Subject: Unmanned helicopter for search and inspection flights

We fly search, rescue and power-line jobs from unsealed tracks and fields. Hired manned helicopters cost too much and come too late. We need an unmanned helicopter. We build and repair our field equipment ourselves, so our workshop has to assemble this one and replace its parts with ordinary tools. We need 15 a year.

Take-off mass is limited to 210 kg and empty mass to 120 kg. It carries 50 kg of payload and should fly for two hours with all of it. Our payload boxes take six M6 bolts, in two rows 70 mm apart, each row with steps of 100 and 50 mm. They need 28 V, 4 A and CAN. Our ground wheels have 12 mm axles, one on each side.

With its main blades off, it must fit a van space 3.8 m long, 1.3 m wide and 1.5 m high. We want 300 mm free under the belly, and it must survive a touchdown at three times its weight.

It works in rain and from -10 to 35 °C. The crew must be able to warm up the engine or motor while the rotors stand still. If the power fails in flight, we must still be able to steer it down.

Parts and shop work should stay under EUR 95,000 an aircraft, and tooling that serves only this aircraft under EUR 25,000 in total.

---

**What the flight asks for**

1. **Power.** At 210 kg the rotor lifts 2,060 N. A 3.3 m rotor sweeps 8.55 m², so ideal hover power is 2,060^1.5 / √(2 × 1.225 × 8.55) = 20.4 kW, or about 30 kW at a real mast. Tail rotor, fan and gears bring it to about 35 kW. A 2.6 m rotor would need 38 kW at the mast alone.

2. **Energy source.** Two hours at 35 kW is 70 kWh, about 350 kg of batteries at 0.2 kWh/kg. A petrol engine burns about 14 kg/h at 0.4 kg/kWh. I take a bought, water-cooled 41 kW two-stroke with starter and 28 V generator.

3. **Load cases.** All 41 kW at the mast's 1,067 rpm gives about 365 N m. Manoeuvres are taken at 1.5 times the weight, landings at three times.

**One straight line from engine to tail**

4. **Layout.** Coaxial rotors would save the boom but need a second mast and swashplate. One main rotor and a tail rotor need less machining. The engine hangs ahead of the mast, the tanks lie beside it and the payload plate under it, so fuel and payload hardly move the balance.

5. **Two stages.** A toothed belt on 34 and 68 teeth gives 2:1, and a bevel pair of 15 and 45 teeth gives 3:1. A gear first stage would need rigid alignment with an engine that stands on rubber. The belt runs at 34 × 8 mm × 6,400/min = 29 m/s and pulls 1,410 N. It is rated at 62 kW, 1.5 times the engine. Two turnbuckle struts set its tension and take most of its load on the engine pulley, so only the rest passes through the rubber mounts.

6. **Still rotors and lost power.** A 90 N m centrifugal clutch carries the engine's 61 N m and lets it idle alone. Two sprag freewheels in the large pulley let the rotor run on. The tail is driven from behind them, so it keeps turning, and the battery feeds the servos.

7. **Tail drive.** The input shaft runs right through the gearbox to a coupling ahead of the boom. The 20 × 2 mm aluminium tail shaft is 1.74 m long. Unsupported, its first critical speed would be near 1,000 rpm, and it runs at 3,200. Three hangers cut the longest span to 445 mm, which on stiff supports gives about 15,400 rpm. They sit in rubber rings, so the run-up has to confirm the margin.

**A head with two blades that come off**

8. **Teetering hub.** Three hinged blades need a third set of grips. Two blades on one 16 mm teeter pin, centred by rubber, flap 8.3° each way. At that stop a tip drops 238 mm and still passes about 200 mm over the boom's handle.

9. **Blade pull.** Blade and grip pull about 36 kN, an estimate. The spindle's M14 end screw sees 36,000 / 115 mm² = 313 MPa. The blade's share, 33 kN, puts 82 MPa on the 16 mm blade bolt in double shear. With a blade pointing forward the aircraft would be 4 m long, so each blade comes off by that one bolt.

10. **Pitch control.** I allow 400 N in each pitch link. Collective asks 800 / 3 × 0.042 m = 11.2 N m of each servo, which one rated at 12 would hold. Full cyclic asks 430 N × 0.042 m = 18 N m, which it could only hold briefly. If one gives way the aircraft is lost, so all three are rated at 20 N m, at 1.1 kg and 7 A each. The whirl test still has to measure the link load. At full load the servos and everything else draw 3 × 7 + 28 = 49 A, and the generator gives 32 A. The battery covers peaks, but the mean current has to be measured; if it is over 32 A, the engine needs a larger generator. The tail's 6 N m servo gives 171 N at its 35 mm horn; the force needed there is still to be measured.

**A frame and skin without expensive tools**

11. **Frame.** Two 4 mm aluminium plates stand 212 mm apart on twelve cross bars. Gearbox, engine, boom and landing gear bolt to them. A laminated tub would be lighter, but needs a large mould.

12. **Skin.** Moulded laminate would also save mass, but its moulds and hand lay-up cost more than plain forming tools. The fifteen skin pieces are thermoformed ASA with 2 mm walls. Each is shaped to leave its tool in one direction, and crown and belly step in 3.5 mm under the cowls.

13. **Landing gear.** At three times the weight the rear bow takes 57%, or 1,760 N a leg. Over 430 mm from clamp to rail that is 757 N m, about 460 MPa in the 45 × 22 × 2 mm tube. The foot stands 150 mm fore or aft of the clamp, which adds 80 MPa of torsion, 480 MPa in all. 6061 aluminium would yield, so the bows are tempered 42CrMo4.

14. **Boom.** Peak tail thrust is 365 / 2.03 m = 180 N. It bends the 130 × 1.5 mm tube at the rear saddle to only 12 MPa.

**Heat, fuel and wires kept apart**

15. **Air.** A fan draws air in through the top grille and blows it through the radiator into the engine bay, and it leaves through the belly. A wall behind the engine keeps belt, tanks, battery and avionics in outside air; the engine's controller and throttle servo stay in the warm bay.

16. **Lines.** The exhaust leaves to starboard and the tanks vent to port. Heavy starter leads run low along the starboard frame side in seven clips. Two tubes in the boom keep the tail leads off the drive shaft and stop the hangers from turning.

**Making, at 15 a year**

- Plates, formers and trays: laser cut, bent where needed; no tools.
- Gear case and cover, hub, grips: milled or turned from solid aluminium. A casting pattern would not pay.
- Mast, gearbox shafts, spindle: turned 42CrMo4.
- Blades: milled 7075 spar with a glued cedar afterbody, balanced near the quarter chord.
- Fin, feet, handle, end caps: PA12 powder printing, as their curved shapes need no tool.
- Tanks: rotomoulded HDPE, 25 litres each.
- Bought: engine, clutch, belt, gears, bearings, servos, radiator, battery, avionics.

**Assembly and service**

1. Bolt up the frame. Shim the gearbox on the bench and lower it in.
2. Hang the belt, lower the bay wall and then the engine, set the struts, tighten the mounts.
3. Fit silencer, radiator, formers and tanks.
4. Fit boom, tail drive and tail rotor.
5. Fit battery, avionics, servo deck and swashplate.
6. Fit skin, landing gear, head and blades. Weigh, balance and track.

To change the belt, take off struts, belt flange and lid and draw the large pulley forward. Engine and gearbox stay in. The battery slides out to port.

**Check against the brief**

| Target | Verdict |
|---|---|
| 15 a year | Not shown yet. The processes suit it, as no step needs a long run, but one aircraft every 3.5 weeks also depends on workshop hours and delivery times, which have to be added up |
| Empty mass 120 kg | Missed: estimated at 139 kg. Metal spars and plate frame are the price of cheap tooling. 19 kg must go, plus what any dampers or a larger generator add. That is more than a laminated frame and skin can save, so all heavy parts have to be gone through, and any moulds costed against the EUR 25,000 |
| 210 kg with 50 kg payload | Met, but only 21 kg is left for fuel |
| Two hours with 50 kg | Missed: 21 / 14 = 1.5 h. By estimate, and with no reserve, two hours are possible with 43 kg, or with 50 kg once 28 − 21 = 7 kg is off the empty mass. Any dampers or a larger generator count against both, and the brake test has to confirm the 14 kg/h |
| Payload bolts, 28 V, CAN; wheel axles | Met: 6.6 mm holes on the given pattern, a 4 A socket, 12.2 mm lugs. Room for the boxes is still open: the belly pan's floor lies 82 mm under the payload plate, so for taller ones the pan has to come off or be reshaped. I have to ask you for their sizes |
| Van space | Met: 3,367 × 1,165 × 1,360 mm with the head tipped, against 3,800 × 1,300 × 1,500 mm |
| 300 mm under the belly | Met: 383 mm under the clamp screws, unloaded; at 210 kg the bows bend by about 10 mm |
| Touchdown at three times the weight | To be tested by drop; tube at 480 MPa, glued feet unproven |
| Rain, -10 to 35 °C | To be tested; cooling and engine power in a hover at 35 °C have to be worked out first |
| Idling with still rotors; descent without power | Provided; to be tested |
| Ordinary tools | Met but for a peg key for the tail grips' nuts and sleeves for pressing in bearings, which the workshop has to make |
| Cost and tooling | Not costed. Thermoformed skin, laser-cut frame, solid-milled gearbox and printed parts serve it, but EUR 95,000 an aircraft and EUR 25,000 for tooling both stay open until quotes are in, above all for the fifteen skin pieces' tools and the tank mould |

Weak spots: the blades have only friction against lag motion, so the first run-up is on a tie-down. Untied, lag and rocking on the landing gear can build up until the rotor breaks. The damping of both has to be worked out and measured before it runs untied. If it falls short, each blade needs a lag damper and the steel bows need dampers too, at some mass. Engine power with this silencer needs a brake test, and the belt's maker must confirm its rating. The blades need a whirl test.

The model below has neither the dampers nor the mass savings yet. It isn't released to fly until the lag damping is proven, the blades have passed their whirl test, and the open points on engine, cooling, generator, belt, tail shaft, servos and landing gear are settled; the mass must be right before delivery.

design.py (build123d, millimetres) builds the pieces and their assembly, and ends with product, the parts list, where each made piece names the folder of its shop programs. Part 1 of 6:

FILE: design.py
"""Unmanned helicopter of 210 kg. The mast stands on the z axis, the nose points to -y, port is +x."""

import math
from bisect import bisect
from collections import namedtuple
from contextlib import contextmanager
from functools import cache
from itertools import accumulate

from build123d import *
from build123d.topology import SkipClean


UP, DOWN, PORT, STBD, AFT, FORE = (Vector(v) for v in ((0, 0, 1), (0, 0, -1), (1, 0, 0), (-1, 0, 0), (0, 1, 0), (0, -1, 0)))
BOTH = (1, -1)
ON, UNDER = (Align.CENTER, Align.CENTER, Align.MIN), (Align.CENTER, Align.CENTER, Align.MAX)
PITCH = {3: 0.5, 4: 0.7, 5: 0.8, 6: 1, 8: 1.25, 10: 1.5, 12: 1.75, 14: 2}  # ISO 261
CLEAR = {3: 3.4, 4: 4.5, 5: 5.5, 6: 6.6, 8: 9, 10: 11, 14: 15}  # ISO 273
SEAT, JOURNAL = -0.01, 0.005  # on the diameters that grip a bearing: K7 and k5, for bearings with C3 play
HOT_SEAT = -0.03  # N7, where the aluminium runs warm


def sin(degrees):
    return math.sin(math.radians(degrees))


def cos(degrees):
    return math.cos(math.radians(degrees))


def at(point=(0, 0, 0), way=UP, x=None):
    """A place whose z axis points that way."""
    return Location(Plane(origin=point, x_dir=x, z_dir=way))


def ring(d, count, z=0, start=0, way=UP):
    return [at((d / 2 * cos(start + 360 * k / count), d / 2 * sin(start + 360 * k / count), z), way) for k in range(count)]


def spots(points, z=0, way=UP):
    return [at((x, y, z), way) for x, y in points]


def corners(x, y, middle=(0, 0)):
    return [(middle[0] + a * x, middle[1] + b * y) for a in BOTH for b in BOTH]


def radial(r, angles, z=0):
    return [at((r * cos(a), r * sin(a), z), (cos(a), sin(a), 0)) for a in angles]


def steps(start, end, step):
    count = max(round(abs(end - start) / step), 1)
    return [start + (end - start) * k / count for k in range(count + 1)]


# ================================================================ sizes
# Axes
HUB_Z, ROTOR_R, AZIMUTH = 1290, 1650, 67
BOOM_Z, TAIL_Y, TAIL_X, TAIL_R, TAIL_LEAN = 725, 2030, 190, 325, 30
HEAD = Location((0, 0, HUB_Z), (0, 0, AZIMUTH))  # x along the rear blade; it turns clockwise from above
MAST = Rot(0, 0, AZIMUTH)
DRIVE = at((0, 0, BOOM_Z), AFT, UP)  # z along the input shaft and the boom
TAIL_BOX = at((0, TAIL_Y, BOOM_Z), PORT, AFT)  # z along the tail rotor's shaft, y up
TAIL_SHAFT = TAIL_BOX * Rot(0, 0, 90 + TAIL_LEAN)  # x along the upper tail blade
TAIL_HEAD = TAIL_SHAFT * Pos(0, 0, TAIL_X)
TAIL_INPUT = at((0, TAIL_Y, BOOM_Z), FORE, PORT)

# Skin. Rows: y, half width, keel, crown, height of the widest line, fullness above and below it
POD = [(-1012, 8, 735, 751, 743, 2, 2), (-1006, 85, 688, 800, 743, 2.3, 2.3), (-990, 165, 640, 842, 742, 2.8, 2.7),
       (-968, 226, 606, 872, 740, 3.1, 3.1), (-945, 254, 590, 892, 738, 3.1, 3.2), (-890, 274, 566, 932, 739, 3, 3.1),
       (-800, 299, 534, 986, 742, 2.9, 3.1), (-600, 343, 476, 1068, 746, 2.8, 3.1), (-350, 380, 440, 1126, 748, 2.7, 3.1),
       (-100, 399, 434, 1153, 749, 2.6, 3.2), (150, 403, 444, 1156, 748, 2.6, 3.2), (400, 381, 472, 1136, 745, 2.7, 3.1),
       (650, 319, 516, 1082, 740, 2.7, 3),
       (850, 226, 570, 996, 735, 2.6, 2.8), (960, 145, 620, 900, 730, 2.4, 2.4), (1015, 55, 674, 782, 726, 2, 2)]  # stern
WALL, SEAM = 2, 1
MID_SEAM, STERN_SEAM = -170, 748
NOSE = Plane(origin=(0, -852, 645), x_dir=PORT, z_dir=(0, -cos(21), -sin(21)))  # the nose cap lies ahead of its XY and above its XZ
TOP_EDGE = [(200, -955), (224, -880), (246, -757), (256, -600), (259, -450), (251, -260), (237, -40), (228, 250), (212, 500), (178, 760)]  # x, y
LOW_EDGE = [(-862, 654), (-803, 616), (-714, 594), (-581, 568), (-384, 538), (-172, 523), (66, 518), (290, 524), (508, 548), (760, 612)]  # y, z
WINDOW = [(-722, 786), (-718, 756), (-325, 710), (-312, 790), (-362, 896)]  # y, z of the centres of its corners
WINDOW_R, RIM_WIDTH, RIM_LAP, RECESS, BEVEL = 72, 11, 16, 7, 26
COLLAR_Z, COLLAR_Y, COLLAR_HALF, COLLAR_FLARE, MAST_OPENING = 1195, 25, (135, 330), 80, 200
GRILLE = Plane(origin=(0, -550, 900), x_dir=PORT, z_dir=(0, -sin(18), cos(18)))  # the grille panel is formed and routed square to it
GRILLE_SLOT, GRILLE_PITCH, GRILLE_FROM, GRILLE_TO = (10, 30), (17, 37), -330, 330  # staggered
CHEEK_SLOT = [(188, -872), (217, -868), (287, -420), (250, -428)]
BELLY_SLOT = [(228, -258), (291, -248), (254, 126), (200, 106)]
BELLY_OUTLET = (-204, -440, -142, -196)  # x, y of two corners: for the radiator's air, under the silencer
CHIN_DOOR, DOOR_LAP = [(150, -865), (205, -470), (-205, -470), (-150, -865)], 30
DOOR_SCREWS = [(side * x, y) for side in BOTH for x, y in ((132, -846), (181, -489))]
PAN_SIZE, PAN_Y, PAN_Z, PAN_DRAFT = (170, 470, 72), -52, 390, 12
DRAIN_D, DRAIN_REACH = 6, 205  # rain, oil and fuel leave at either end of the pan's floor
LAMP_AT, PITOT_Z, VENT_AT = (123, 790), 678, (205, 400)
LAP_AT, LAP_STEP, LAP_WIDE, LAP_FROM, LAP_SCREWS = 45, 3, 4, -640, {"front": (-520,), "rear": (135, 440)}  # joggles under the cowls: three angles round the pod, y
STERN_FITTINGS = {"Stop switch": (STBD, 810, 800), "Key switch": (STBD, 810, 745), "Charge socket": (STBD, 810, 690), "Fuel coupling": (PORT, 900, 735)}  # side, y, z
WELL_FLANGE, WELL_HOLE, HANDLE_HOLE, FITTING_D, CLINCH_HOLE = 1.5, 8, 13, 12, 8.7

# Frame
SIDE_X, SIDE_T, BAR, BAR_HOLES = 106, 4, 16, 80
SIDE_OUT = SIDE_X + SIDE_T
FORMER_T, FORMER_INSET, TAB_REACH, TAB_WIDTH = 2.5, 24, 25, 20
NOSE_FORMER = Plane(origin=NOSE.from_local_coords((0, 90, -4)), x_dir=PORT, z_dir=NOSE.z_dir)
MID_FORMER = Plane(origin=(0, MID_SEAM + 1, 748), x_dir=PORT, z_dir=FORE)
STERN_FORMER = Plane(origin=(0, STERN_SEAM + 1, 738), x_dir=PORT, z_dir=FORE)
# Tabs of the port half of each former: the panel that it holds, its angle from port, ahead (1) or behind (-1)
NOSE_TABS = [("grille", 41, -1), ("front", 22, -1), ("nose", 10, 1), ("nose", -12, 1), ("front", -3, -1), ("belly", -49, -1)]
MID_TABS = [("grille", 62.8, 1), ("top", 59.4, -1), ("front", 47, 1), ("rear", 40, -1), ("rear", -18, -1), ("front", -26, 1), ("belly", -60, -1)]
STERN_TABS = [("top", 70, 1), ("stern", 55, -1), ("rear", 38, 1), ("rear", -12, 1), ("stern", -35, -1), ("belly", -58, 1)]
NOSE_BARS, STERN_BARS = (-90, 80), (-135, 130)  # up the former from its middle
MID_BOLTS, MID_BOLT_BACK = (-180, 140), 22
MID_WINDOWS = [[(142, -225), (285, -180), (335, -60), (335, -20), (142, -20)], [(142, 10), (335, 10), (315, 150), (235, 270), (170, 305), (142, 170)]]
DECK_Z, DECK_T, DECK_BARS = 940, 6, (-150, 150)
TRAY_T, AVIONICS_Z, AVIONICS_BARS, BATTERY_Z, BATTERY_BARS = 2.5, 880, (200, 660), 583, (412, 638)
PAYLOAD_Z, PAYLOAD_T, PAYLOAD_BARS = 478, 4, (-130, 130)
PAN_POSTS, PAYLOAD_HOLES, PAYLOAD_SOCKET = corners(55, 150, (0, PAN_Y)), [(x, y) for x in (-35, 35) for y in (-100, 0, 50)], (70, 20)

# Landing gear
BOW_Y, BOW_Z, BOW_SPLAY, BOW_TUBE = (-370, 240), 410, 22, (45, 22, 3, 6)  # width, depth, wall of the rails, corner
BOW_WALL = 2  # the bows are springs of tempered steel
BOW_FLAT, BOW_R, BOW_BEND, BOW_LEG = 175, 270, 60, 280
CLAMP_X, CLAMP_BOLTS, CLAMP_HIGH, CLAMP_WIDE, MOUNT_Z, MOUNT_HIGH, MOUNT_BOLTS = 120, 31, 19, 20, 478, 24, 13
RAIL_X, RAIL_FROM, RAIL_TO, FOOT_Y, FOOT_SCREWS, LUG_SCREWS, RIVET_NUT_D = 560, -615, 535, 150, 58, 40, 7
FEET_Y = (BOW_Y[0] - FOOT_Y, BOW_Y[1] + FOOT_Y)
LUG_Y = sum(FEET_Y) / 2

# Engine and first stage
BELT_PITCH, BELT_WIDE, BELT_Y, BELT_CENTRES, PULLEY_TEETH, PULLEY_WIDE = 8, 36, -190, 149.7, (34, 68), 44  # Poly Chain GT Carbon 8MGT-720-36
CRANK_Z = BOOM_Z - BELT_CENTRES
ENGINE = Pos(0, -284, CRANK_Z)
CRANK = ENGINE * at(way=AFT, x=UP)
ENGINE_HALF, ENGINE_MOUNTS, MOUNT_DROP, BELT_TAKE_UP, PORT_Y, PORT_Z = 76, (-35, -295), -25, 3, -156, 150
MOUNT_BLOCK, MOUNT_SCREWS, MOUNT_BUSH = (86, 46, 24), 31, 32
CLUTCH_D, STRUT_Y, STRUT_FACE, STRUT_LUG = 120, -145, 54, 16  # the rotor pulley draws off over the clutch's drum
INTAKE = ENGINE * at((ENGINE_HALF, PORT_Y, PORT_Z), PORT, AFT)
EXHAUST = ENGINE * at((-ENGINE_HALF, PORT_Y, PORT_Z), STBD, AFT)
EXHAUST_BOLTS, INTAKE_BOLTS = corners(16, 70), corners(30, 30)
SILENCER_D, SILENCER_OUT, SILENCER_SPAN, BAFFLES, HEADER_D, STAYS, STAY_FOOT = 120, 150, (-190, 100), (-80, 32), 45, (-70, 70), 15  # along the silencer: aft of the port
TAIL_PIPE_D, TAIL_PIPE_AT, TAIL_PIPE_L, TRANSFER_OFF, LAGGING, PIPE_OPENING = 38, 66, 170, 32, 12, 100
RADIATOR, RADIATOR_LUGS, CORE, PLENUM_TOP, FAN_D, DUCT_T = Location((0, -600, 944), (17, 0, 0)), (-150, 150), (320, 400, 40), 58, 300, 10
HEADER_TANK, AIR_BOX, AIR_HOSE = (56, 150, 26), (120, 85), (60, 2, 68, 200)  # diameter, length, behind the core; diameter, length; bore, wall, from the box's axis, length
BAY, BAY_T, BAY_TOP, BAY_FLANGE, BAY_GAP = at((0, -232, 0), FORE, PORT), 1, 1060, 50, 6  # the wall between the frame sides; its gap round clutch and belly pan
BAY_HOSES, BAY_PITOT, BAY_LEADS = [(92, 666), (92, 644)], (-88, 900), {"throttle servo": (240, 952), "engine controller": (258, 935), "fuel": (185, 560)}  # x, z
LID_OPENING, LID_SCREWS, LID_CLINCH = 178, corners(46, 86, (0, BOOM_Z)), 5.4
TANK_SIZE, TANK_R, TANK_WALL, TANK_AT = (222, 420, 330), (25, 80), 3.5, (95, 730)
PAD_FREE, TANK_PAD = 18, 12  # foam, as cut and under the straps
STRAP_Y, STRAP_WIDE, STRAP_T, STRAP_FOOT, STRAP_GROOVE = 115, 25, 2, 13, 3

# Main gearbox
MAIN_GEARS, MAIN_SHIFT, GEAR_SHIM = (4, 15, 45, 26), 0.4, 0.5  # module, teeth of pinion and crown wheel, face; long addendum; shims set the mesh
CASE_FLOOR, CASE_TOP, CASE_R, CASE_WALL, FLOOR_T, CASE_END, CASE_LUG_Y, CASE_BOLT_Z = 676, 776, 97, 5, 8, 125, 62, (695, 742)
COVER_T, COVER_SCREWS, CAP_CIRCLE = 8, corners(90, CASE_LUG_Y) + corners(42, 112), 88
CROWN_WEB, LOWER_BEARING_Z, UPPER_BEARING_Z, MAST_D, MAST_TOP, MAST_RUN_OUT = 752, 795, 1000, 25, 1268, 8
PINION_BACK, FRONT_BEARING_Y, REAR_BEARING_Y, FREEWHEEL_Y, INPUT_END = -108, -137, 104, -206, 172
FRONT_CIRCLE, REAR_CIRCLE, MAST_SCREWS, CARRIER_NOSE = 85, 70, 9, (72, 28)
TAPERED = {"33206": (30, 62, 25, 25, 19.5), "30204": (20, 47, 15.25, 14, 12)}  # ISO 355: bore, outside, width over all, of the cone, of the cup
FRONT_CONE_Y, REAR_CUP_Y = FRONT_BEARING_Y + TAPERED["33206"][2], REAR_BEARING_Y + TAPERED["30204"][2]  # the pair stands face to face; a shim behind the rear cup sets its play
CASE_FLANK, BREATHER_AT, DRAIN_AT, OIL_LEVEL, HALL_Z, HOUSING_BORE = ((76, CASE_LUG_Y + 12), (52, 93)), (0, 76), (-70, 45), 712, 754, 70
DOWELS, COOLER_SIZE, COOLER_SCREWS = [(20, 112), (-20, -112)], (104, 240, 12), corners(42, 112)

# Swashplate
SWASH_Z, SLEEVE_TOP, LINK_R, ARM_R, ARM_DROP, TOWER_CIRCLE = 1130, 1164, 58, 72, 35, 88
SERVO_ANGLES, SERVO_AXIS, SERVO_FACE, HORN_L, HORN_DOWN = ((270, 1), (30, 1), (150, -1)), 50, 72, 42, 10  # azimuth, hand
SERVO_SCREWS, SQUARE = corners(10, 20, (0, 32)), 7
SCISSOR_ARM, SCISSOR_LINK, DRIVER_AT, STAY_AT = 42, 49, (24, 1186), (32, 1050)  # pivots: from the mast, height
ROD_END = {8: (16, 24, 9, 36, 14, 9, 11.5), 6: (16, 22, 7, 30, 11, 9, 8.6), 4: (10.5, 15, 5, 20, 7.5, 7, 6)}  # ball, eye, width, length, shank, half length of the ball, its collar

# Main head
HUB_HALF, HUB_WIDE, HUB_END, HUB_BOLTS, SPINDLE_D, HORN_R = 60, 50, 26, (-32, -48), 25, 75
FLAP = 8.3  # each way, more than the 8.1 degrees of cyclic pitch
BARREL_FROM, BARREL_D, BULGE_D, THRUST_AT, OUTER_BEARING_AT, SPINDLE_HALF = 66, 52, 60, 115, 138, 153
FLANGE_AT, FLANGE_D, BARREL_FLANGE, FORK_FLANGE, FLANGE_CIRCLE, FLANGE_FILLET = 163, 90, 12, 10, 76, 2.5
HORN_FLAT, HORN_SCREWS, HORN_PINS, HORN_END = 24, (85.5, 97), (78.5, 104), 108
BLADE_BOLT, BLADE_BOLT_D, BLADE_SHANK, BLADE_ROOT, FRICTION_T, CHEEK, FORK_WIDE = 215, 16, 45, 28, 1, 8, 44
FORK_SLOT = BLADE_ROOT + 2 * FRICTION_T
Blade = namedtuple("Blade", "span chord root_thick heel blend_end tip_taper tip_chord cuff lug lap hole")
MAIN_BLADE = Blade(ROTOR_R - BLADE_BOLT, 150, BLADE_ROOT, 32, 200, 240, 50, 1.6, 32, 10, 22)
GLUE_LINE = 0.1

# Boom and tail
BOOM_D, BOOM_WALL, BOOM_FROM, BOOM_TO, SADDLE_Y, SADDLE_BOLTS, CAP_BOLTS, BOOM_OPENING = 130, 1.5, 360, 2078, (382, 700), (-40, -62), 80, 70
BAND_Y, BAND_T, BAND_WIDE, BAND_BOLTS, BAND_BOSS, BAND_SIDE_BOSS, FIN_BAR_T = (1732, 1886), 4, 16, 76, 77, 74, 3
HANDLE_Y, HANDLE_HIGH, COMPASS_Y, CABLE_HOLES = (1612, 1772), 62, (1602, 1700), ((10, 1825), (45, 1862))
FIN_SEAT, FIN_SCREWS, POST_FLANGE, FIN_POSTS, POST_DEPTH = 74, 15, (42, 18, 4), (14, 8), 38  # the lower bands' face; diameter of each post, and their depth in the fin
FIN = [(640, 1658, 1922, 30), (345, 1878, 2008, 15), (322, 1894, 1960, 8)]  # z, leading edge, trailing edge, thickness
HANGER_Y, COUPLING_Y, COUPLING_L, COUPLING_PINS = (620, 1060, 1500), (150, 1893), 50, (11, 39)
CONDUITS, CONDUIT_TUBE, CONDUIT_R, CONDUIT_FROM = {"Servo conduit": (-30, 1790), "Compass conduit": (210, 1610)}, (10, 1), 50, 350  # angle from the crown, rear end
CONDUIT_BLOCKS = [("Servo conduit", 420), ("Compass conduit", 420), ("Servo conduit", 1768)]
TAIL_GEARS = (2, 20, 30, 11)
PIN_SPRING = 0.04  # a fitted spring pin is drawn so much over its hole
TAIL_CASE, TAIL_CASE_SCREWS, BULKHEAD_T, HOUSING_CIRCLE = (48, 38, 44, 30), corners(31, 29), 14, 58  # half width, half height, ahead, behind
GEAR_BACK, TAIL_PINION_BACK, HOUSING_FACE, HOUSING_END = 41, 45, 70, 88
FAR_BEARING_Z, FAR_SEAT, FAR_LEAD_IN = -42, 24.02, 1  # the tail shaft's 6901 passes the tail gear's teeth and slides into its seat, H7
SLIDER_X, CROSSHEAD_X, TAIL_BALL, CRANK_L, CRANK_Z_TAIL = 118, 146, (26, -30), 45, 39
GRIP_FROM, GRIP_D, GRIP_BEARING, GRIP_THRUST, GRIP_SLOT, GRIP_END = 15, 33, 30, 41, 56, 93
STUB_D, STUB_PITCH, STUB_THREAD, STUB_END = 12, 1.25, 15, 62.5  # each arm of the tail hub, with its fine thread
TAIL_THRUST, GRIP_WASHER = (12.7, 23.8, 6.8, 2.4), (13, 20, 2)  # NTA-815: bore, outside, height, each washer; ISO 7092
CASTLE_NUT, GRIP_PIN_D = (18, 10, 7, 3.5), 3  # DIN 979: across flats, height, height under its slots, their width
GRIP_NUT = GRIP_THRUST + TAIL_THRUST[2] + GRIP_WASHER[2]
GRIP_PIN = GRIP_NUT + CASTLE_NUT[2] + GRIP_PIN_D / 2 + 0.3
TAIL_BOLT, TAIL_BOLT_D, TAIL_SHANK, TAIL_ROOT, TAIL_CHEEK = 82, 10, 30, 12, 15.25
TAIL_BLADE = Blade(TAIL_R - TAIL_BOLT, 62, TAIL_ROOT, 16, 60, 14, 50, 2.1, 18, 4, TAIL_BOLT_D + 0.05)
SMALL_SERVO, SMALL_AXIS, SMALL_SCREWS, SMALL_HORN, HORN_HUB = (40, 80, 28), 60, (12, 23), 35, 25
TAIL_SERVO = Pos(0, TAIL_Y - TAIL_CASE[2] - BULKHEAD_T, BOOM_Z + 23)
THROTTLE_SERVO, THROTTLE_AT = Location((SIDE_OUT, -252, CRANK_Z + PORT_Z), (0, 0, 90)), SIDE_OUT + SMALL_AXIS - ENGINE_HALF
AIR_FILTER, AIR_SPIGOT = INTAKE * Location((0, 0, THROTTLE_AT + 25), (0, 0, RADIATOR.orientation.X)), at((0, 0, 52), AFT)  # its spigot stands square to the radiator

# Avionics on their trays: y of the middle, size
COMPUTER, RADIO, RECEIVER = (285, (130, 110, 50)), (395, (110, 70, 30)), (612, (70, 56, 22))
BOARD_Y, BOARD_SIZE, BOARD_T, BOARD_R, BOARD_HOLES, BOARD_POST = 505, (170, 140), 2, 3, corners(79, 64), 10
FRONT_ROW = {"tail servo": -64, "servo 3": -48, "fan": -24, "servo 2": 0, "servo 1": 16, "throttle servo": 32, "engine controller": 48, "pump": 64}
REAR_ROW = {"lamp starboard": -66, "stop": -52, "radio": -37, "altimeter": -22, "compass": -7, "receiver": 8, "computer": 23, "level sender": 38, "payload": 52, "lamp port": 66}
SOCKETS = {name: (x, y) for row, y in ((FRONT_ROW, -58), (REAR_ROW, 58)) for name, x in row.items()} | {"generator": (-73, -10), "battery": (73, -10)}
MAIN_FUSES = {"battery": (57, -18), "generator": (-57, -18)}
BATTERY_Y, BATTERY_SIZE, BATTERY_POLES = 530, (150, 180, 68), [(-74, 45), (-74, 21)]  # y, z of plus and minus, on its starboard face
PUMP_AT, ECU_AT, ALTIMETER_AT, CONTACTOR_AT = (15, 497), (-470, 540), (470, 545), (376, 600)  # y, z on the frame sides
CONTACTOR_SIZE = (44, 80, 45)
LOOM_D, CLIP_REACH, LOOM_Z, LOOM_RISE = 24, 22, 522, -712  # starter and generator leads run low outside the starboard side, and rise ahead of the silencer
LOOM_X = -SIDE_OUT - 2 - LOOM_D / 2
LOOM_CLIPS = [*((y, LOOM_Z - CLIP_REACH) for y in (293, 170, 45, -90, -285, -470)), (LOOM_RISE + CLIP_REACH, 573)]  # their screws


# ================================================================ features
def holes(places, d, depth):
    with Locations(*places):
        Cylinder(d / 2, depth, align=UNDER, mode=Mode.SUBTRACT)


def taps(places, d, depth):
    """Blind threads, drilled three pitches deeper."""
    holes(places, d, depth)
    holes(places, d - PITCH[d], depth + 3 * PITCH[d])


def rounded(points, r, inside=None):
    """A polygon with round corners; inside: the radius of those that turn inward."""
    points = [Vector(p) for p in points]
    if sum(a.cross(b).Z for a, b in zip(points, points[1:] + points[:1])) < 0:
        points.reverse()
    arcs = []
    for a, b, c in zip(points[-1:] + points, points, points[1:] + points[:1]):
        come, go = (b - a).normalized(), (c - b).normalized()
        back = (r if come.cross(go).Z > 0 else inside or r) * math.tan(math.radians(come.get_angle(go)) / 2)
        arcs.append(Edge.make_tangent_arc(b - come * back, come, b + go * back))
    return Face(Wire([edge for p, q in zip(arcs, arcs[1:] + arcs[:1]) for edge in (p, Edge.make_line(p @ 1, q @ 0))]))


def mirrored(points):
    """A port half outline, closed by its starboard image."""
    return [*points, *((-x, y) for x, y in reversed(points))]


def stepped(start, outside, inside=None, edge=0.5):
    """Half section of a turned piece along z. Each step is (diameter, z of its end); corners are broken by edge."""
    def side(rows):
        starts = [start, *(z for _, z in rows)]
        return [Vector(d / 2, 0, z) for (d, end), begin in zip(rows, starts) for z in (begin, end)]

    outline, points = side(outside) + side(inside or [(0, outside[-1][1])])[::-1], []
    for a, b, c in zip(outline[-1:] + outline, outline, outline[1:] + outline[:1]):
        cut = min(edge, (a - b).length / 3, (c - b).length / 3)
        proud = (b - a).cross(c - b).Y < 0 and b.X > 0 and cut > 0
        points += [b + (a - b).normalized() * cut, b + (c - b).normalized() * cut] if proud else [b]
    return Face(Wire.make_polygon(points))


def shoulder(part, d, z):
    """The round edge of that diameter at that place along z."""
    return part.edges().filter_by(GeomType.CIRCLE).filter_by(lambda e: abs(2 * e.radius - d) < 0.01 and abs(e.arc_center.Z - z) < 0.01)


def keyseat(d, z, width, length, depth, angles=(0,)):
    """DIN 6885 seats in a shaft along z."""
    for a in angles:
        with BuildSketch(Plane(origin=(d / 2 * cos(a), d / 2 * sin(a), z), x_dir=UP, z_dir=(cos(a), sin(a), 0))) as seat:
            SlotOverall(length, width)
        extrude(seat.sketch, -depth, mode=Mode.SUBTRACT)


def keyway(d, width, depth, angles=(0,), start=-300):
    """DIN 6885 ways in a hub along z, from start right through."""
    with Locations(*(Rot(0, 0, a) * Pos(d / 4 + depth / 2, 0, start) for a in angles)):
        Box(d / 2 + depth, width, 600, align=ON, mode=Mode.SUBTRACT)


Flange = namedtuple("Flange", "root way width angle length holes")  # the bend starts at root; holes: (along, across, d)
Sheet = namedtuple("Sheet", "base thickness flanges")  # bent at an inside radius of one thickness


def flange_plane(flange, t):
    """The underside of a flange beyond its bend, x along it."""
    out, up = Vector(*flange.way), flange.angle > 0
    axis = Axis(Vector(*flange.root) + UP * (2 * t if up else -t), out.cross(UP) * (1 if up else -1))
    start = Face.make_rect(1, 1, Plane(origin=flange.root, x_dir=out, z_dir=UP))
    turned = start.rotate(axis, abs(flange.angle))
    return axis, Plane(origin=turned.center(), x_dir=out * cos(flange.angle) + UP * sin(flange.angle), z_dir=turned.normal_at())


def flange_outline(flange):
    with BuildSketch() as leg:
        Rectangle(flange.length, flange.width, align=(Align.MIN, Align.CENTER))
        fillet(leg.vertices().group_by(Axis.X)[-1], 4)
        for along, across, d in flange.holes:
            with Locations((along, across)):
                Circle(d / 2, mode=Mode.SUBTRACT)
    return leg.sketch


def fold(sheet):
    t = sheet.thickness
    with BuildPart() as part:
        extrude(sheet.base, t, dir=UP)
        for flange in sheet.flanges:
            axis, plane = flange_plane(flange, t)
            root = Face.make_rect(t, flange.width, Plane(origin=Vector(*flange.root) + UP * t / 2, x_dir=UP, z_dir=flange.way))
            add(Solid.revolve(root, abs(flange.angle), axis))
            extrude(plane * flange_outline(flange), t, dir=plane.z_dir)
    return part.part


def plate(outline, thickness, drilled=(), windows=()):
    """A flat piece. drilled: (points, diameter) for each group of holes."""
    with BuildSketch() as base:
        add(outline)
        for window in windows:
            add(window, mode=Mode.SUBTRACT)
        for points, d in drilled:
            with Locations(*points):
                Circle(d / 2, mode=Mode.SUBTRACT)
    return Sheet(base.sketch, thickness, [])


def oblong(x0, y0, x1, y1, r):
    return rounded([(x0, y0), (x1, y0), (x1, y1), (x0, y1)], r)


def pad(width, length, r):
    return oblong(-width / 2, -length / 2, width / 2, length / 2, r)


def disc(d, middle=(0, 0)):
    return Face(Wire.make_circle(d / 2, Plane(origin=middle)))


def flat(places):
    return [(p.position.X, p.position.Y) for p in places]


# ================================================================ the pod's skin
RUN = [0, *accumulate(math.hypot(b[0] - a[0], b[1] - a[1]) for a, b in zip(POD, POD[1:]))]


@cache
def pod_slopes():
    """Slopes of the fair curves through the rows."""
    gaps = [b - a for a, b in zip(RUN, RUN[1:])]
    rates = [[(v - u) / h for u, v in zip(a, b)] for a, b, h in zip(POD, POD[1:], gaps)]
    slopes = [rates[0], *rates]
    for _ in range(30):
        for k in range(1, len(gaps)):
            g, h = gaps[k - 1], gaps[k]
            slopes[k] = [(3 * (h * p + g * q) - h * a - g * b) / (2 * (g + h)) for p, q, a, b in zip(rates[k - 1], rates[k], slopes[k - 1], slopes[k + 1])]
    return slopes


@cache
def pod_row(run):
    """The row at that length along the pod's waterline."""
    k = min(max(bisect(RUN, run) - 1, 0), len(POD) - 2)
    h = RUN[k + 1] - RUN[k]
    t = (run - RUN[k]) / h
    return [(1 + 2 * t) * (1 - t) ** 2 * a + t * (1 - t) ** 2 * h * p + t * t * (3 - 2 * t) * b + t * t * (t - 1) * h * q
            for a, b, p, q in zip(POD[k], POD[k + 1], *pod_slopes()[k:k + 2])]


@cache
def stations():
    return [pod_row(run)[0] for run in range(round(RUN[-1]) + 1)]


def run_at(y):
    k = min(max(bisect(stations(), y) - 1, 0), len(stations()) - 2)
    return k + (y - stations()[k]) / (stations()[k + 1] - stations()[k])


def runs(start, end, step):
    return steps(run_at(start), run_at(end), step)


def on_pod(run, angle):
    """A point of the bare pod. Angle 0 is port, 90 the crown."""
    y, half, keel, crown, mid, above, below = pod_row(run)
    c, s = cos(angle), sin(angle)
    n, high = (above, crown - mid) if s > 0 else (below, mid - keel)
    r = (abs(c) ** n + abs(s) ** n) ** (-1 / n)
    return half * r * c, y, mid + high * r * s


def blend(t):
    t = min(max(t, 0), 1)
    return t * t * (3 - 2 * t)


def beyond_collar(x, y):
    a, b = COLLAR_HALF
    size = math.hypot(x / a, (y - COLLAR_Y) / b)
    return size * (size - 1) / math.hypot(x / a ** 2, (y - COLLAR_Y) / b ** 2) if size > 1 else 0


def raised(x, y, z):
    """The crown, drawn up into the flat collar round the mast."""
    return x, y, z + (COLLAR_Z - z) * (1 - blend((beyond_collar(x, y) / COLLAR_FLARE) ** 0.8))


def on_collar(run, angle):
    return raised(*on_pod(run, angle))


@cache
def cowl_edges():
    upper = [(y, on_skin((x, y, 750), UP).position.Z) for x, y in TOP_EDGE]
    return [Edge.make_spline([Vector(p) for p in points]) for points in (upper, LOW_EDGE)]


def round_from_middle(run, off, upper):
    return on_pod(run, 90 - off if upper else off - 90)


@cache
def edge_points(upper):
    return [(p.X, p.Y) for p in cowl_edges()[not upper].positions(steps(0, 1, 0.002))]


def edge_height(y, upper):
    k = bisect(edge_points(upper), (y,))
    (y0, z0), (y1, z1) = edge_points(upper)[k - 1:k + 1]
    return z0 + (z1 - z0) * (y - y0) / (y1 - y0)


@cache
def seam_off(run, upper):
    """The angle from the crown, or from the keel, to the cowl's edge."""
    run = min(max(run, run_at(LAP_FROM - 100)), run_at(LOW_EDGE[-1][0] - 1))
    z = edge_height(pod_row(run)[0], upper)
    low, high = 0, 90
    for _ in range(22):
        middle = (low + high) / 2
        low, high = (middle, high) if (round_from_middle(run, middle, upper)[2] > z) == upper else (low, middle)
    return low


def lap_depth(y, beyond):
    """How far a panel is stepped in, at so many degrees beyond the cowl's edge: by the cowl's wall and a well nut's flange."""
    return (WALL + WELL_FLANGE) * blend((beyond + 0.6) / LAP_STEP + 1) * blend((y - LAP_FROM) / 100 + 1)


def on_lap(run, angle):
    """The crown or the belly with its joggled edges. The angle is stretched, so that the cowl's edge lies at LAP_AT from the middle."""
    upper = angle > 0
    off = 90 - abs(angle)
    seam = seam_off(run, upper)
    real = abs(off) + (seam - LAP_AT) * sin(2 * off) ** 2
    angle = math.copysign(90 - math.copysign(real, off), angle)
    return tuple(pod_curve(run, [angle], lap_depth(pod_row(run)[0], real - seam), False, on_collar if upper else on_pod)[0])


def lap_point(y, beyond, upper, depth=0):
    """On the port side, so many degrees beyond the cowl's edge, with z along the pod's normal."""
    run = run_at(y)
    off = seam_off(run, upper) + beyond
    outer, inner = (pod_curve(run, [90 - off if upper else off - 90], d, False)[0] for d in (depth, depth + 1))
    return at(outer, outer - inner)


def lap_screws(cowls, uppers, sides=BOTH):
    places = [Plane(lap_point(y, LAP_WIDE / 2, upper)) for cowl in cowls for y in LAP_SCREWS[cowl] for upper in uppers]
    return [at(*(Vector(side * v.X, v.Y, v.Z) for v in (p.origin, p.z_dir))) for p in places for side in sides]


def lap_nuts(upper, cowls=LAP_SCREWS):
    return [place * Pos(0, 0, -WALL - WELL_FLANGE) for place in lap_screws(cowls, [upper])]


def lap_edge(upper):
    """The port edge of a joggle's flange, in plan."""
    points = [lap_point(y, LAP_WIDE * blend((y - LAP_FROM) / 90), upper, WALL + WELL_FLANGE + WALL / 2).position for y in steps(LAP_FROM, LOW_EDGE[-1][0], 45)]
    return [(p.X, p.Y) for p in points]


def window_recess(y, z):
    """How deep the cowl is let in round the side hatch."""
    reach, inside = [], True
    for (a, b), (c, d) in zip(WINDOW, WINDOW[1:] + WINDOW[:1]):
        t = min(max(((y - a) * (c - a) + (z - b) * (d - b)) / ((c - a) ** 2 + (d - b) ** 2), 0), 1)
        reach.append(math.hypot(y - a - t * (c - a), z - b - t * (d - b)))
        inside &= (c - a) * (z - b) > (d - b) * (y - a)
    return RECESS * (1 if inside else 1 - blend((min(reach) - WINDOW_R - 2) / BEVEL))


def pod_curve(run, angles, depth, level, shape=on_pod, recess=None):
    """Points round the pod, depth under its skin; level: kept in one plane, for the ends of a loft."""
    points = []
    for a in angles:
        p = shape(run, a)
        u = [m - n for m, n in zip(shape(run + 1, a), shape(run - 1, a))]
        v = [m - n for m, n in zip(shape(run, a + 0.1), shape(run, a - 0.1))]
        normal = (u[1] * v[2] - u[2] * v[1], u[2] * v[0] - u[0] * v[2], u[0] * v[1] - u[1] * v[0])
        sink = (depth + (recess(p[1], p[2]) if recess else 0)) / math.hypot(*normal)
        points.append([m - n * sink for m, n in zip(p, normal)])
    y = sum(p[1] for p in points) / len(points) if angles[-1] - angles[0] > 300 else pod_row(run)[0]
    return [Vector(p[0], y if level else p[1], p[2]) for p in points]


Patch = namedtuple("Patch", "runs angles depth shape recess", defaults=(0, on_pod, None))


def lofted(patch, filled=False):
    """A patch of the skin, one wall thick; filled: the room under it, down to the pod's middle."""
    wires = []
    for run in patch.runs:
        outer, inner = (pod_curve(run, patch.angles, patch.depth + d, run in (patch.runs[0], patch.runs[-1]), patch.shape, patch.recess) for d in (0, WALL))
        inside, middle = Edge.make_spline(inner, parameters=patch.angles), Vector(0, pod_row(run)[0], pod_row(run)[4])
        wires.append(Wire([inside, Edge.make_line(inner[-1], middle), Edge.make_line(middle, inner[0])] if filled else
                          [Edge.make_spline(outer, parameters=patch.angles), Edge.make_line(outer[-1], inner[-1]), inside, Edge.make_line(inner[0], outer[0])]))
    return Solid.make_loft(wires)


def pod_end(rows, depth):
    """The pod's whole body over those rows."""
    angles = steps(-90, 270, 6)
    return Solid.make_loft([Wire([Edge.make_spline(pod_curve(run, angles[:-1], depth, run in (rows[0], rows[-1])), periodic=True, parameters=angles)]) for run in rows])


def fullness(x, y, z):
    """Under 1 inside the pod, over 1 outside."""
    _, half, keel, crown, mid, above, below = pod_row(run_at(y))
    n, high = (above, crown - mid) if z > mid else (below, mid - keel)
    return (abs(x / half) ** n + abs((z - mid) / high) ** n) ** (1 / n) if POD[0][0] < y < POD[-1][0] else 9


def on_skin(start, way, depth=0):
    """Where a line from inside comes to depth under the skin, with z along the skin's outward normal."""
    start, way, low, high = Vector(start), Vector(way), 0, 600
    for _ in range(22):
        low, high = (low, (low + high) / 2) if fullness(*(start + way * (low + high) / 2)) > 1 else ((low + high) / 2, high)
    p = start + way * low
    normal = Vector(*(fullness(*(p + e)) - fullness(*(p - e)) for e in (PORT, AFT, UP))).normalized()
    return at(p - way * depth / normal.dot(way), normal)


def across(plane, angle, depth=0):
    return on_skin(plane.origin, plane.x_dir * cos(angle) + plane.y_dir * sin(angle), depth)


@cache
def tabs():
    """For each former, its tabs: the panel, the side of the former, and the place of the screw on the skin."""
    return [[(panel, side, across(plane.offset(FORMER_T / 2 + side * TAB_REACH), a)) for panel, angle, side in rows for a in (angle, 180 - angle)]
            for plane, rows in ((NOSE_FORMER, NOSE_TABS), (MID_FORMER, MID_TABS), (STERN_FORMER, STERN_TABS))]


def skin_screws(name, side=0):
    on_laps = lap_screws([name], (True, False), [side]) if name in LAP_SCREWS else []
    return [place for former in tabs() for panel, _, place in former if panel == name and place.position.X * side >= 0] + on_laps


def under_belly(points):
    return [on_skin((x, y, 740), DOWN) for x, y in points]


def lamp_place(side):
    place = Plane(on_skin((0, *LAMP_AT), PORT * side))
    return at(place.origin, place.z_dir, place.z_dir.cross(UP) * side)


def pitot_place():
    return on_skin((0, -800, PITOT_Z), FORE)


def stern_place(fitting_name):
    side, y, z = STERN_FITTINGS[fitting_name]
    return on_skin((0, y, z), side)


def skin_holes(places, d):
    holes([place * Pos(0, 0, 8) for place in places], d, 16)


def panel(outline, plane, patch):
    """What lies of the patch within the outline, seen square to the plane."""
    with BuildPart() as part:
        extrude(plane * outline, 520, dir=plane.z_dir)
        add(lofted(patch), mode=Mode.INTERSECT)
    return part.part


def other_hand(part):
    with BuildPart() as image:
        add(part.mirror(Plane.YZ))
    return image.part


SIDE_VIEW, FROM_ABOVE, FROM_BELOW = Plane.YZ, Plane.XY.offset(760), Plane.XY.offset(220)


def front_patch():
    return Patch(runs(-990, -860, 16) + runs(-860, -195, 9)[1:] + runs(-195, -70, 20)[1:], steps(-75, -30, 3) + steps(-30, 48, 1.5)[1:] + steps(48, 75, 3)[1:], recess=window_recess)


def rear_patch():
    return Patch(runs(-290, 850, 40), steps(-78, 78, 4))


def hatch_patch(depth):
    return Patch(runs(-900, -140, 35), steps(-62, 66, 4), depth)


def lapped_angles(middle, inner, outer):
    """Round a panel from edge to edge, closely over its two joggles."""
    start = LAP_AT - LAP_STEP - 1
    half = [*steps(0, start - 4.5, inner), start - 2.2, start - 0.8, *steps(start, LAP_AT, 0.5), LAP_AT + 0.8, LAP_AT + 2.2, *steps(LAP_AT + 4.5, outer, 5)]
    return [middle - off for off in half[:0:-1]] + [middle + off for off in half]


CROWN_ANGLES = lapped_angles(90, 2.4, 84)


def grille_patch():
    return Patch(runs(-992, -900, 14) + runs(-900, -420, 40)[1:] + runs(-420, -240, 13)[1:] + runs(-240, -30, 35)[1:], CROWN_ANGLES, shape=on_lap)


def top_patch():
    return Patch(runs(-318, -240, 13) + runs(-240, 290, 35)[1:] + runs(290, 470, 13)[1:] + runs(470, 860, 50)[1:], CROWN_ANGLES, shape=on_lap)


def belly_patch():
    return Patch(runs(-1000, -890, 14) + runs(-890, 860, 40)[1:], lapped_angles(-90, 4, 86), shape=on_lap)


def door_patch():
    return Patch(runs(-930, -380, 30), steps(-165, -15, 5), -WALL - WELL_FLANGE)


def nose_rows():
    return steps(0, run_at(-890), 16) + runs(-890, -770, 25)[1:]


def stern_rows():
    return steps(run_at(690), RUN[-1], 25)


@cache
def cowl_outline(start, end):
    nose = [NOSE.from_local_coords((0, y, -SEAM)) for y in (-100, 330)]
    with BuildSketch() as outline:
        with BuildLine():
            top, bottom = cowl_edges()
            add([top, bottom])
            Line(top @ 0, bottom @ 0)
            Line(top @ 1, bottom @ 1)
        make_face()
        Polygon((-1100, nose[0].Z), *((p.Y, p.Z) for p in nose), (-1100, nose[1].Z), align=None, mode=Mode.SUBTRACT)
        with Locations(((start + end) / 2, 800)):
            Rectangle(end - start, 800, mode=Mode.INTERSECT)
    return outline.sketch.face()


def window(r):
    with BuildSketch() as outline:
        Polygon(*WINDOW, align=None)
        offset(amount=r, kind=Kind.ARC)
    return outline.sketch.face()


def front_outline():
    return cowl_outline(POD[0][0], MID_SEAM - SEAM / 2).cut(window(WINDOW_R)).face()


def rear_outline():
    return cowl_outline(MID_SEAM + SEAM / 2, STERN_SEAM - SEAM / 2)


def rim_outline():
    return window(WINDOW_R + 3).cut(window(WINDOW_R - RIM_WIDTH - RIM_LAP)).face()


def hatch_outline():
    return window(WINDOW_R - RIM_WIDTH)


def plan_outline(front, edge):
    """A panel on the centre line: its front edge from port to starboard, its port edge from there aft."""
    with BuildSketch() as outline:
        with BuildLine():
            Spline(*front)
            for side in BOTH:
                Spline(*((side * x, y) for x, y in [front[0], *edge]))
            Line(edge[-1], (-edge[-1][0], edge[-1][1]))
        make_face()
        with Locations((0, STERN_SEAM - SEAM / 2)):
            Rectangle(1000, 100, align=(Align.CENTER, Align.MIN), mode=Mode.SUBTRACT)
    return outline.sketch.face()


def top_edge():
    return [(x - 2.5 * WALL - SEAM / 2, y) for x, y in TOP_EDGE[1:] if y < LAP_FROM] + lap_edge(True)


@cache
def crown_outline():
    front = [on_skin(NOSE.from_local_coords((x, 100, -3 * SEAM)), NOSE.y_dir).position for x in steps(200, -200, 40)]
    return plan_outline([(p.X, p.Y) for p in front], top_edge())


def ahead_of(y):
    return Pos(0, y - 500) * Face.make_rect(1000, 1000)


def top_outline():
    return crown_outline().cut(disc(MAST_OPENING), ahead_of(MID_SEAM + SEAM / 2)).face()


def grille_outline():
    """The crown ahead of the middle seam, seen square to the grille."""
    def mid_wall(p):
        x, y, z = on_skin((p.X, p.Y, 750), UP).position
        _, half, _, crown, mid, *_ = pod_row(run_at(y))
        beyond = math.degrees(math.atan2(abs(x) / half, (z - mid) / (crown - mid))) - seam_off(run_at(y), True)
        return Vector(raised(*on_skin((x, y, 750), UP, WALL / 2 + lap_depth(y, beyond)).position))

    with BuildSketch() as outline:
        with BuildLine():
            for edge in crown_outline().intersect(ahead_of(MID_SEAM - SEAM)).edges():
                Spline(*(tuple(GRILLE.to_local_coords(mid_wall(p)))[:2] for p in edge.positions(steps(0, 1, 0.02))))
        make_face()
    return outline.sketch.face()


def grille():
    """Centres of the air slots over the radiator."""
    def has_room(centre):
        x, y, _ = on_skin(GRILLE.from_local_coords((*centre, -100)), GRILLE.z_dir).position
        (a, b), (c, d) = next(pair for pair in zip(TOP_EDGE, TOP_EDGE[1:]) if pair[1][1] >= y)
        return x < a + (c - a) * (y - b) / (d - b) - 38 and beyond_collar(x, y + GRILLE_SLOT[1] / 2) > COLLAR_FLARE

    centres = [(k * GRILLE_PITCH[0], y + k % 2 * GRILLE_PITCH[1] / 2) for k in range(14) for y in range(GRILLE_FROM, GRILLE_TO, GRILLE_PITCH[1])]
    return sorted({(side * x, y) for side in BOTH for x, y in filter(has_room, centres)})


def pan_outline(grow=0):
    return oblong(-PAN_SIZE[0] / 2 - grow, PAN_Y - PAN_SIZE[1] / 2 - grow, PAN_SIZE[0] / 2 + grow, PAN_Y + PAN_SIZE[1] / 2 + grow, 55 + grow)


def gear_bolts():
    return [(side * CLAMP_X, y + end * CLAMP_BOLTS) for y in BOW_Y for side in BOTH for end in BOTH]


def door_outline():
    return rounded(CHIN_DOOR, DOOR_LAP + 10)

@cache
def belly_outline():
    lip = Plane(origin=NOSE.from_local_coords((0, -SEAM, 0)), x_dir=PORT, z_dir=-NOSE.y_dir)
    front = [across(lip, a, WALL + 0.3).position for a in (0, 6, 12, 18, 24, 32, 45, 65, 90, 115, 135, 148, 156, 162, 168, 174, 180)]
    edge = [(on_skin((0, y, z), PORT, WALL + SEAM).position.X, y) for y, z in LOW_EDGE[1:] if y < LAP_FROM] + lap_edge(False)
    with BuildSketch() as outline:
        add(plan_outline([(p.X, p.Y) for p in front], edge))
        for slot in (CHEEK_SLOT, BELLY_SLOT):
            add([rounded([(side * x, y) for x, y in slot], 8) for side in BOTH], mode=Mode.SUBTRACT)
        add(oblong(*BELLY_OUTLET, 20), mode=Mode.SUBTRACT)
        add([Face(door_outline().outer_wire().offset_2d(-DOOR_LAP)), pan_outline(16), *(disc(18, p) for p in gear_bolts())], mode=Mode.SUBTRACT)
    return outline.sketch.face()


def make_nose_cap():
    """The blunt nose."""
    with BuildPart() as cap:
        add(NOSE.to_local_coords(pod_end(nose_rows(), 0)))
        with Locations((0, 0, 0)):
            Box(800, 400, 300, align=(Align.CENTER, Align.MIN, Align.MIN), mode=Mode.INTERSECT)
        add(NOSE.to_local_coords(pod_end(nose_rows(), WALL)), mode=Mode.SUBTRACT)
        skin_holes([NOSE.location.inverse() * place for place in skin_screws("nose")], CLEAR[4])
        skin_holes([NOSE.location.inverse() * pitot_place()], FITTING_D + 0.5)
    return cap.part


def stern_outline():
    return disc(BOOM_D + 6, (0, BOOM_Z))


def make_stern_cone():
    with BuildPart() as cone:
        add(pod_end(stern_rows(), 0))
        with Locations((0, STERN_SEAM + SEAM / 2, BOOM_Z)):
            Box(800, 400, 800, align=(Align.CENTER, Align.MIN, Align.CENTER), mode=Mode.INTERSECT)
        extrude(Plane.XZ * stern_outline(), 1100, dir=AFT, mode=Mode.SUBTRACT)
        add(pod_end(stern_rows(), WALL), mode=Mode.SUBTRACT)
        skin_holes(skin_screws("stern"), CLEAR[4])
        skin_holes(map(stern_place, STERN_FITTINGS), FITTING_D + 0.5)
    return cone.part


def make_top_panel():
    with BuildPart() as top:
        add(panel(top_outline(), FROM_ABOVE, top_patch()))
        skin_holes(skin_screws("top"), CLEAR[4])
        skin_holes(lap_nuts(True, ["rear"]), WELL_HOLE)
    return top.part


def make_grille_panel():
    with BuildSketch() as slot:
        SlotOverall(GRILLE_SLOT[1], GRILLE_SLOT[0], rotation=90)
    with BuildPart() as half:
        add(GRILLE.to_local_coords(panel(grille_outline(), GRILLE.offset(-60), grille_patch())))
        skin_holes([GRILLE.location.inverse() * place for place in skin_screws("grille")], CLEAR[4])
        skin_holes([GRILLE.location.inverse() * place for place in lap_nuts(True, ["front"])], WELL_HOLE)
        split(bisect_by=Plane.YZ)
        add([Solid.extrude(Pos(x, y) * slot.face(), UP * 250) for x, y in grille() if x >= 0], mode=Mode.SUBTRACT, clean=False)
    with SkipClean():
        return half.solid().fuse(half.solid().mirror(Plane.YZ), glue=True)


def make_belly():
    with BuildPart() as belly:
        add(panel(belly_outline(), FROM_BELOW, belly_patch()))
        skin_holes(skin_screws("belly"), CLEAR[4])
        skin_holes(under_belly(DOOR_SCREWS) + lap_nuts(False), WELL_HOLE)
        skin_holes(under_belly([VENT_AT]), FITTING_D + 0.5)
    return belly.part


def make_chin_door():
    with BuildPart() as door:
        add(panel(door_outline(), FROM_BELOW, door_patch()))
        skin_holes(under_belly(DOOR_SCREWS), CLEAR[4])
    return door.part


@cache
def make_front_cowl_port():
    with BuildPart() as cowl:
        add(panel(front_outline(), SIDE_VIEW, front_patch()))
        skin_holes(skin_screws("front", 1), CLEAR[4])
    return cowl.part


@cache
def make_rear_cowl_port():
    with BuildPart() as cowl:
        add(panel(rear_outline(), SIDE_VIEW, rear_patch()))
        skin_holes(skin_screws("rear", 1), CLEAR[4])
        skin_holes([lamp_place(1)], FITTING_D + 0.5)
    return cowl.part


RIM_DEPTH, HATCH_DEPTH = RECESS + WALL + 0.2, RECESS


@cache
def make_hatch_rim_port():
    return panel(rim_outline(), SIDE_VIEW, hatch_patch(RIM_DEPTH))


def make_hatch_port():
    return panel(hatch_outline(), SIDE_VIEW, hatch_patch(HATCH_DEPTH))


def make_front_cowl_starboard():
    return other_hand(make_front_cowl_port())


def make_rear_cowl_starboard():
    return other_hand(make_rear_cowl_port())


def make_hatch_rim_starboard():
    return other_hand(make_hatch_rim_port())


def exhaust_hatch_outline():
    """The tail pipe stands free in its opening"""
    return hatch_outline().cut(disc(PIPE_OPENING, (EXHAUST.position.Y + TAIL_PIPE_AT, EXHAUST.position.Z))).face()


def make_hatch_starboard():
    return other_hand(panel(exhaust_hatch_outline(), SIDE_VIEW, hatch_patch(HATCH_DEPTH)))


def pan_body(depth, high):
    """The belly pan's outside, or what lies depth under it."""
    grow = -depth / cos(PAN_DRAFT) + depth * sin(PAN_DRAFT) / cos(PAN_DRAFT)
    with BuildPart() as body:
        extrude(Pos(0, 0, depth) * pan_outline(grow), high - depth, taper=-PAN_DRAFT)
        fillet(body.edges().group_by(Axis.Z)[0], 22 - depth)
    return body.part


def make_belly_pan():
    with BuildPart() as pan:
        add(pan_body(0, PAN_SIZE[2]))
        add(pan_body(WALL, PAN_SIZE[2] + 1), mode=Mode.SUBTRACT)
        holes(spots(PAN_POSTS, WALL), CLEAR[5], WALL)
        holes(spots([(0, PAN_Y + end * DRAIN_REACH) for end in BOTH], WALL), DRAIN_D, WALL)
    return pan.part


# ================================================================ frame
def cross_bars():
    """z along the bar's screw holes, toward the plate that it carries."""
    formers = [plane.location * Pos(0, y, -BAR / 2) for plane, bars in ((NOSE_FORMER, NOSE_BARS),) for y in bars]
    formers += [STERN_FORMER.location * Location((0, y, FORMER_T + BAR / 2), (180, 0, 0)) for y in STERN_BARS]
    trays = [Pos(0, y, z - BAR / 2) for z, bars in ((DECK_Z - DECK_T, DECK_BARS), (AVIONICS_Z, AVIONICS_BARS), (BATTERY_Z, BATTERY_BARS)) for y in bars]
    return formers + trays + [Location((0, y, PAYLOAD_Z + BAR / 2), (180, 0, 0)) for y in PAYLOAD_BARS]


def bar_holes(bars):
    return [(side * BAR_HOLES, y) for y in bars for side in BOTH]


def side_view(places):
    return [(p.position.Y, p.position.Z) for p in places]


STRAPS_Y = [TANK_AT[0] + end * STRAP_Y for end in BOTH]
STRAP_HOLE = TANK_SIZE[2] / 2 - STRAP_GROOVE + STRAP_FOOT
SIDE_BOLTS = {  # y, z of what is screwed to the frame sides
    "bars": side_view(cross_bars()),
    "gearbox": [(end * CASE_LUG_Y, z) for end in BOTH for z in CASE_BOLT_Z],
    "engine": side_view(ENGINE * Pos(0, y, MOUNT_DROP) for y in ENGINE_MOUNTS),
    "mounts": side_view(ENGINE * Pos(0, y + end * MOUNT_SCREWS, MOUNT_DROP) for y in ENGINE_MOUNTS for end in BOTH),
    "altimeter": corners(25, 20, ALTIMETER_AT),
    "contactor": [(CONTACTOR_AT[0], CONTACTOR_AT[1] + end * 30) for end in BOTH],
    "gear": [(y + end * MOUNT_BOLTS, MOUNT_Z + MOUNT_HIGH / 2) for y in BOW_Y for end in BOTH],
    "saddles": [(y, BOOM_Z + z) for y in SADDLE_Y for z in SADDLE_BOLTS],
    "radiator": side_view(RADIATOR * Pos(0, y, -14) for y in RADIATOR_LUGS),
    "former": [(MID_SEAM - MID_BOLT_BACK, MID_FORMER.origin.Z + z) for z in MID_BOLTS],
    "straps": [(y, TANK_AT[1] + end * STRAP_HOLE) for y in STRAPS_Y for end in BOTH],
    "throttle": [(THROTTLE_SERVO.position.Y + end * SMALL_SCREWS[0], THROTTLE_SERVO.position.Z + SMALL_SCREWS[1]) for end in BOTH],
    "pump": [(PUMP_AT[0] + end * 15, PUMP_AT[1]) for end in BOTH],
    "clips": LOOM_CLIPS,
    "ecu": corners(25, 25, ECU_AT)}


def frame_side():
    nose = side_view(Pos(NOSE_FORMER.from_local_coords((0, y, -0.5))) for y in (-128, 100))
    rail = side_view(RADIATOR * Pos(0, y, -2) for y in (-215, 205))
    top, stern = DECK_Z - DECK_T, STERN_SEAM - 2
    outline = rounded([nose[0], (-600, 512), (-420, 474), (275, 474), (640, 540), (stern, 585), (stern, 888), (260, top), (-270, top), rail[1], rail[0], nose[1]], 8)
    windows = [[(-808, 626), (-874, 806), (-790, 851), (-410, 960), (-288, 899), (-288, 605), (-640, 605), (-660, 575)],
               [(-163, 520), (-42, 520), (-42, 655), (-163, 655)], [(2, 525), (188, 525), (188, 780), (100, 780), (100, 655), (2, 655)],
               [(-150, 790), (-42, 790), (-42, 902), (-150, 902)], [(2, 805), (180, 805), (180, 902), (2, 902)],
               [(234, 525), (352, 545), (352, 880), (234, 895)], [(424, 579), (632, 579), (670, 640), (670, 705), (715, 745), (715, 848), (412, 882), (412, 620)],
               [(-262, 505), (-220, 505), (-220, 700), (-262, 700)], [(-275, 785), (-220, 785), (-220, 895), (-275, 885)]]
    windows += [[(-163, 686), (-104, 686), (-104, 742), (-163, 742)]]  # to read the oil level, and to reach the struts
    slots = [Pos(y, z) * pad(wide, wide + 2 * BELT_TAKE_UP + 1, 4) for name, wide in (("mounts", CLEAR[8]), ("engine", 26)) for y, z in SIDE_BOLTS[name]]  # the engine slides down to tension the belt
    sizes = {"bars": 6, "gearbox": 8, "gear": 8, "saddles": 8, "radiator": 6, "former": 6, "straps": 6, "throttle": 4, "pump": 5, "ecu": 5, "clips": 5, "altimeter": 4, "contactor": 5}
    return plate(outline, SIDE_T, [(SIDE_BOLTS[name], CLEAR[d]) for name, d in sizes.items()], [*slots, disc(70, (0, BOOM_Z)), *(rounded(w, 16) for w in windows)])


def make_frame_side():
    return fold(frame_side())


def make_cross_bar():
    with BuildPart() as bar:
        Box(2 * SIDE_X, BAR, BAR)
        taps([at((side * SIDE_X, 0, 0), PORT * side) for side in BOTH], 6, 15)
        holes(spots(bar_holes([0]), BAR / 2), 6, BAR)
        holes([at((x, BAR / 2, 0), AFT) for x in steps(20 - BAR_HOLES, BAR_HOLES - 20, 15)], 10, BAR)
    return bar.part


def tab(plane, side, screw):
    """A flange of a former, bent to lie square to a skin screw."""
    local = Plane(plane.location.inverse() * screw * Pos(0, 0, -WALL - WELL_FLANGE))
    n = local.z_dir
    out = Vector(n.X, n.Y, 0).normalized()
    angle = math.degrees(math.acos(-side * n.Z))
    reach = abs(local.origin.Z - (0 if side > 0 else FORMER_T)) / sin(angle)
    setback = 2 * FORMER_T * math.tan(math.radians(angle / 2))
    root = local.origin - out * (reach * cos(angle) + setback)
    return Flange((root.X, root.Y), (out.X, out.Y), TAB_WIDTH, side * angle, reach - setback + 9, [(reach - setback, 0, WELL_HOLE)])


def former(plane, rows, angles, closing=()):
    """The outline of a former inside the skin, with the roots of its tabs; and the tabs."""
    flanges = [tab(plane, side, screw) for _, side, screw in rows]
    edge = [plane.to_local_coords(across(plane, a, FORMER_INSET).position) for a in angles]
    with BuildSketch() as outline:
        with BuildLine():
            Spline(*((p.X, p.Y) for p in edge), periodic=not closing)
            if closing:
                Polyline((edge[-1].X, edge[-1].Y), *closing, (edge[0].X, edge[0].Y))
        make_face()
        for flange in flanges:
            with Locations(at(flange.root, UP, flange.way)):
                Rectangle(30, TAB_WIDTH, align=(Align.MAX, Align.CENTER))
    return outline.sketch, flanges


def nose_former():
    outline, flanges = former(NOSE_FORMER, tabs()[0], range(-90, 270, 15))
    windows = [oblong(-150, -68, 150, 58, 30), oblong(-140, -152, 140, -110, 20)] + [oblong(side * 170, -105, side * 216, 58, 20) for side in BOTH]
    return plate(outline, FORMER_T, [(bar_holes(NOSE_BARS), CLEAR[6])], windows)._replace(flanges=flanges)


def stern_former():
    outline, flanges = former(STERN_FORMER, tabs()[2], range(-90, 270, 15))
    windows = [disc(BOOM_D + 10, (0, BOOM_Z - STERN_FORMER.origin.Z)), oblong(-90, 155, 90, 250, 40), oblong(-84, 76, 84, 110, 16)]
    windows += [rounded([(side * x, y) for x, y in ((105, -135), (224, -75), (224, 115), (125, 215), (105, 110))], 20) for side in BOTH]
    return plate(outline, FORMER_T, [(bar_holes(STERN_BARS), CLEAR[6])], windows)._replace(flanges=flanges)


def mid_windows(side):
    return [rounded([(side * x, y) for x, y in window], 20) for window in MID_WINDOWS]


def mid_former(side):
    root, top, bottom = SIDE_OUT + 2 * FORMER_T, MID_BOLTS[1] + 25, MID_BOLTS[0] - 25
    angles = [a if side > 0 else 180 - a for a in steps(-66, 68, 10)]
    outline, flanges = former(MID_FORMER, [row for row in tabs()[1] if row[2].position.X * side > 0], angles,
                              [(side * (root + 8), top + 15), (side * (root + 8), top), (side * root, top), (side * root, bottom), (side * (root + 8), bottom)])
    notch = oblong(LOOM_X - 24, bottom - 44, -SIDE_X, bottom, 6)  # the heavy leads pass here, held off its edge by the foam
    windows = mid_windows(side) if side > 0 else [notch]  # the starboard one is a firewall between silencer and tank
    along = MID_BOLT_BACK + 1 - 2 * FORMER_T
    foot = Flange((side * root, (top + bottom) / 2), (-side, 0), top - bottom, 90, along + 12, [(along, -side * (z - (top + bottom) / 2), CLEAR[6]) for z in MID_BOLTS])
    return plate(outline, FORMER_T, [], windows)._replace(flanges=[*flanges, foot])


def make_nose_former():
    return fold(nose_former())


def make_stern_former():
    return fold(stern_former())


def make_mid_former_port():
    return fold(mid_former(1))


def make_mid_former_starboard():
    return fold(mid_former(-1))


def servo_places():
    """On the deck under each servo's output face; y runs outward along its shaft."""
    return [Rot(0, 0, a - 90) * Pos(-hand * HORN_L * cos(HORN_DOWN), SERVO_FACE, DECK_Z) for a, hand in SERVO_ANGLES]


def servo_deck():
    screws = flat(servo * Pos(p) for servo in servo_places() for p in SERVO_SCREWS)
    windows = [disc(72.2), oblong(-70, -132, 8, -72, 20), disc(56, (0, 112)), oblong(70, -132, 96, -78, 12), *(oblong(side * 64, -60, side * 96, 40, 15) for side in BOTH)]
    return plate(oblong(-SIDE_OUT - 6, DECK_BARS[0] - 12, SIDE_OUT + 6, DECK_BARS[1] + 12, 10), DECK_T,
                 [(bar_holes(DECK_BARS) + flat(ring(TOWER_CIRCLE, 6)), CLEAR[6]), (screws, CLEAR[5])], windows)


def box_screws(box):
    y, size = box
    return corners(size[0] / 2 + 9, size[1] / 2 - 10, (0, y))


def tray(bars, half, drilled, windows):
    return plate(oblong(-half, bars[0] - 12, half, bars[1] + 12, 8), TRAY_T, [(bar_holes(bars), CLEAR[6]), *drilled], windows)
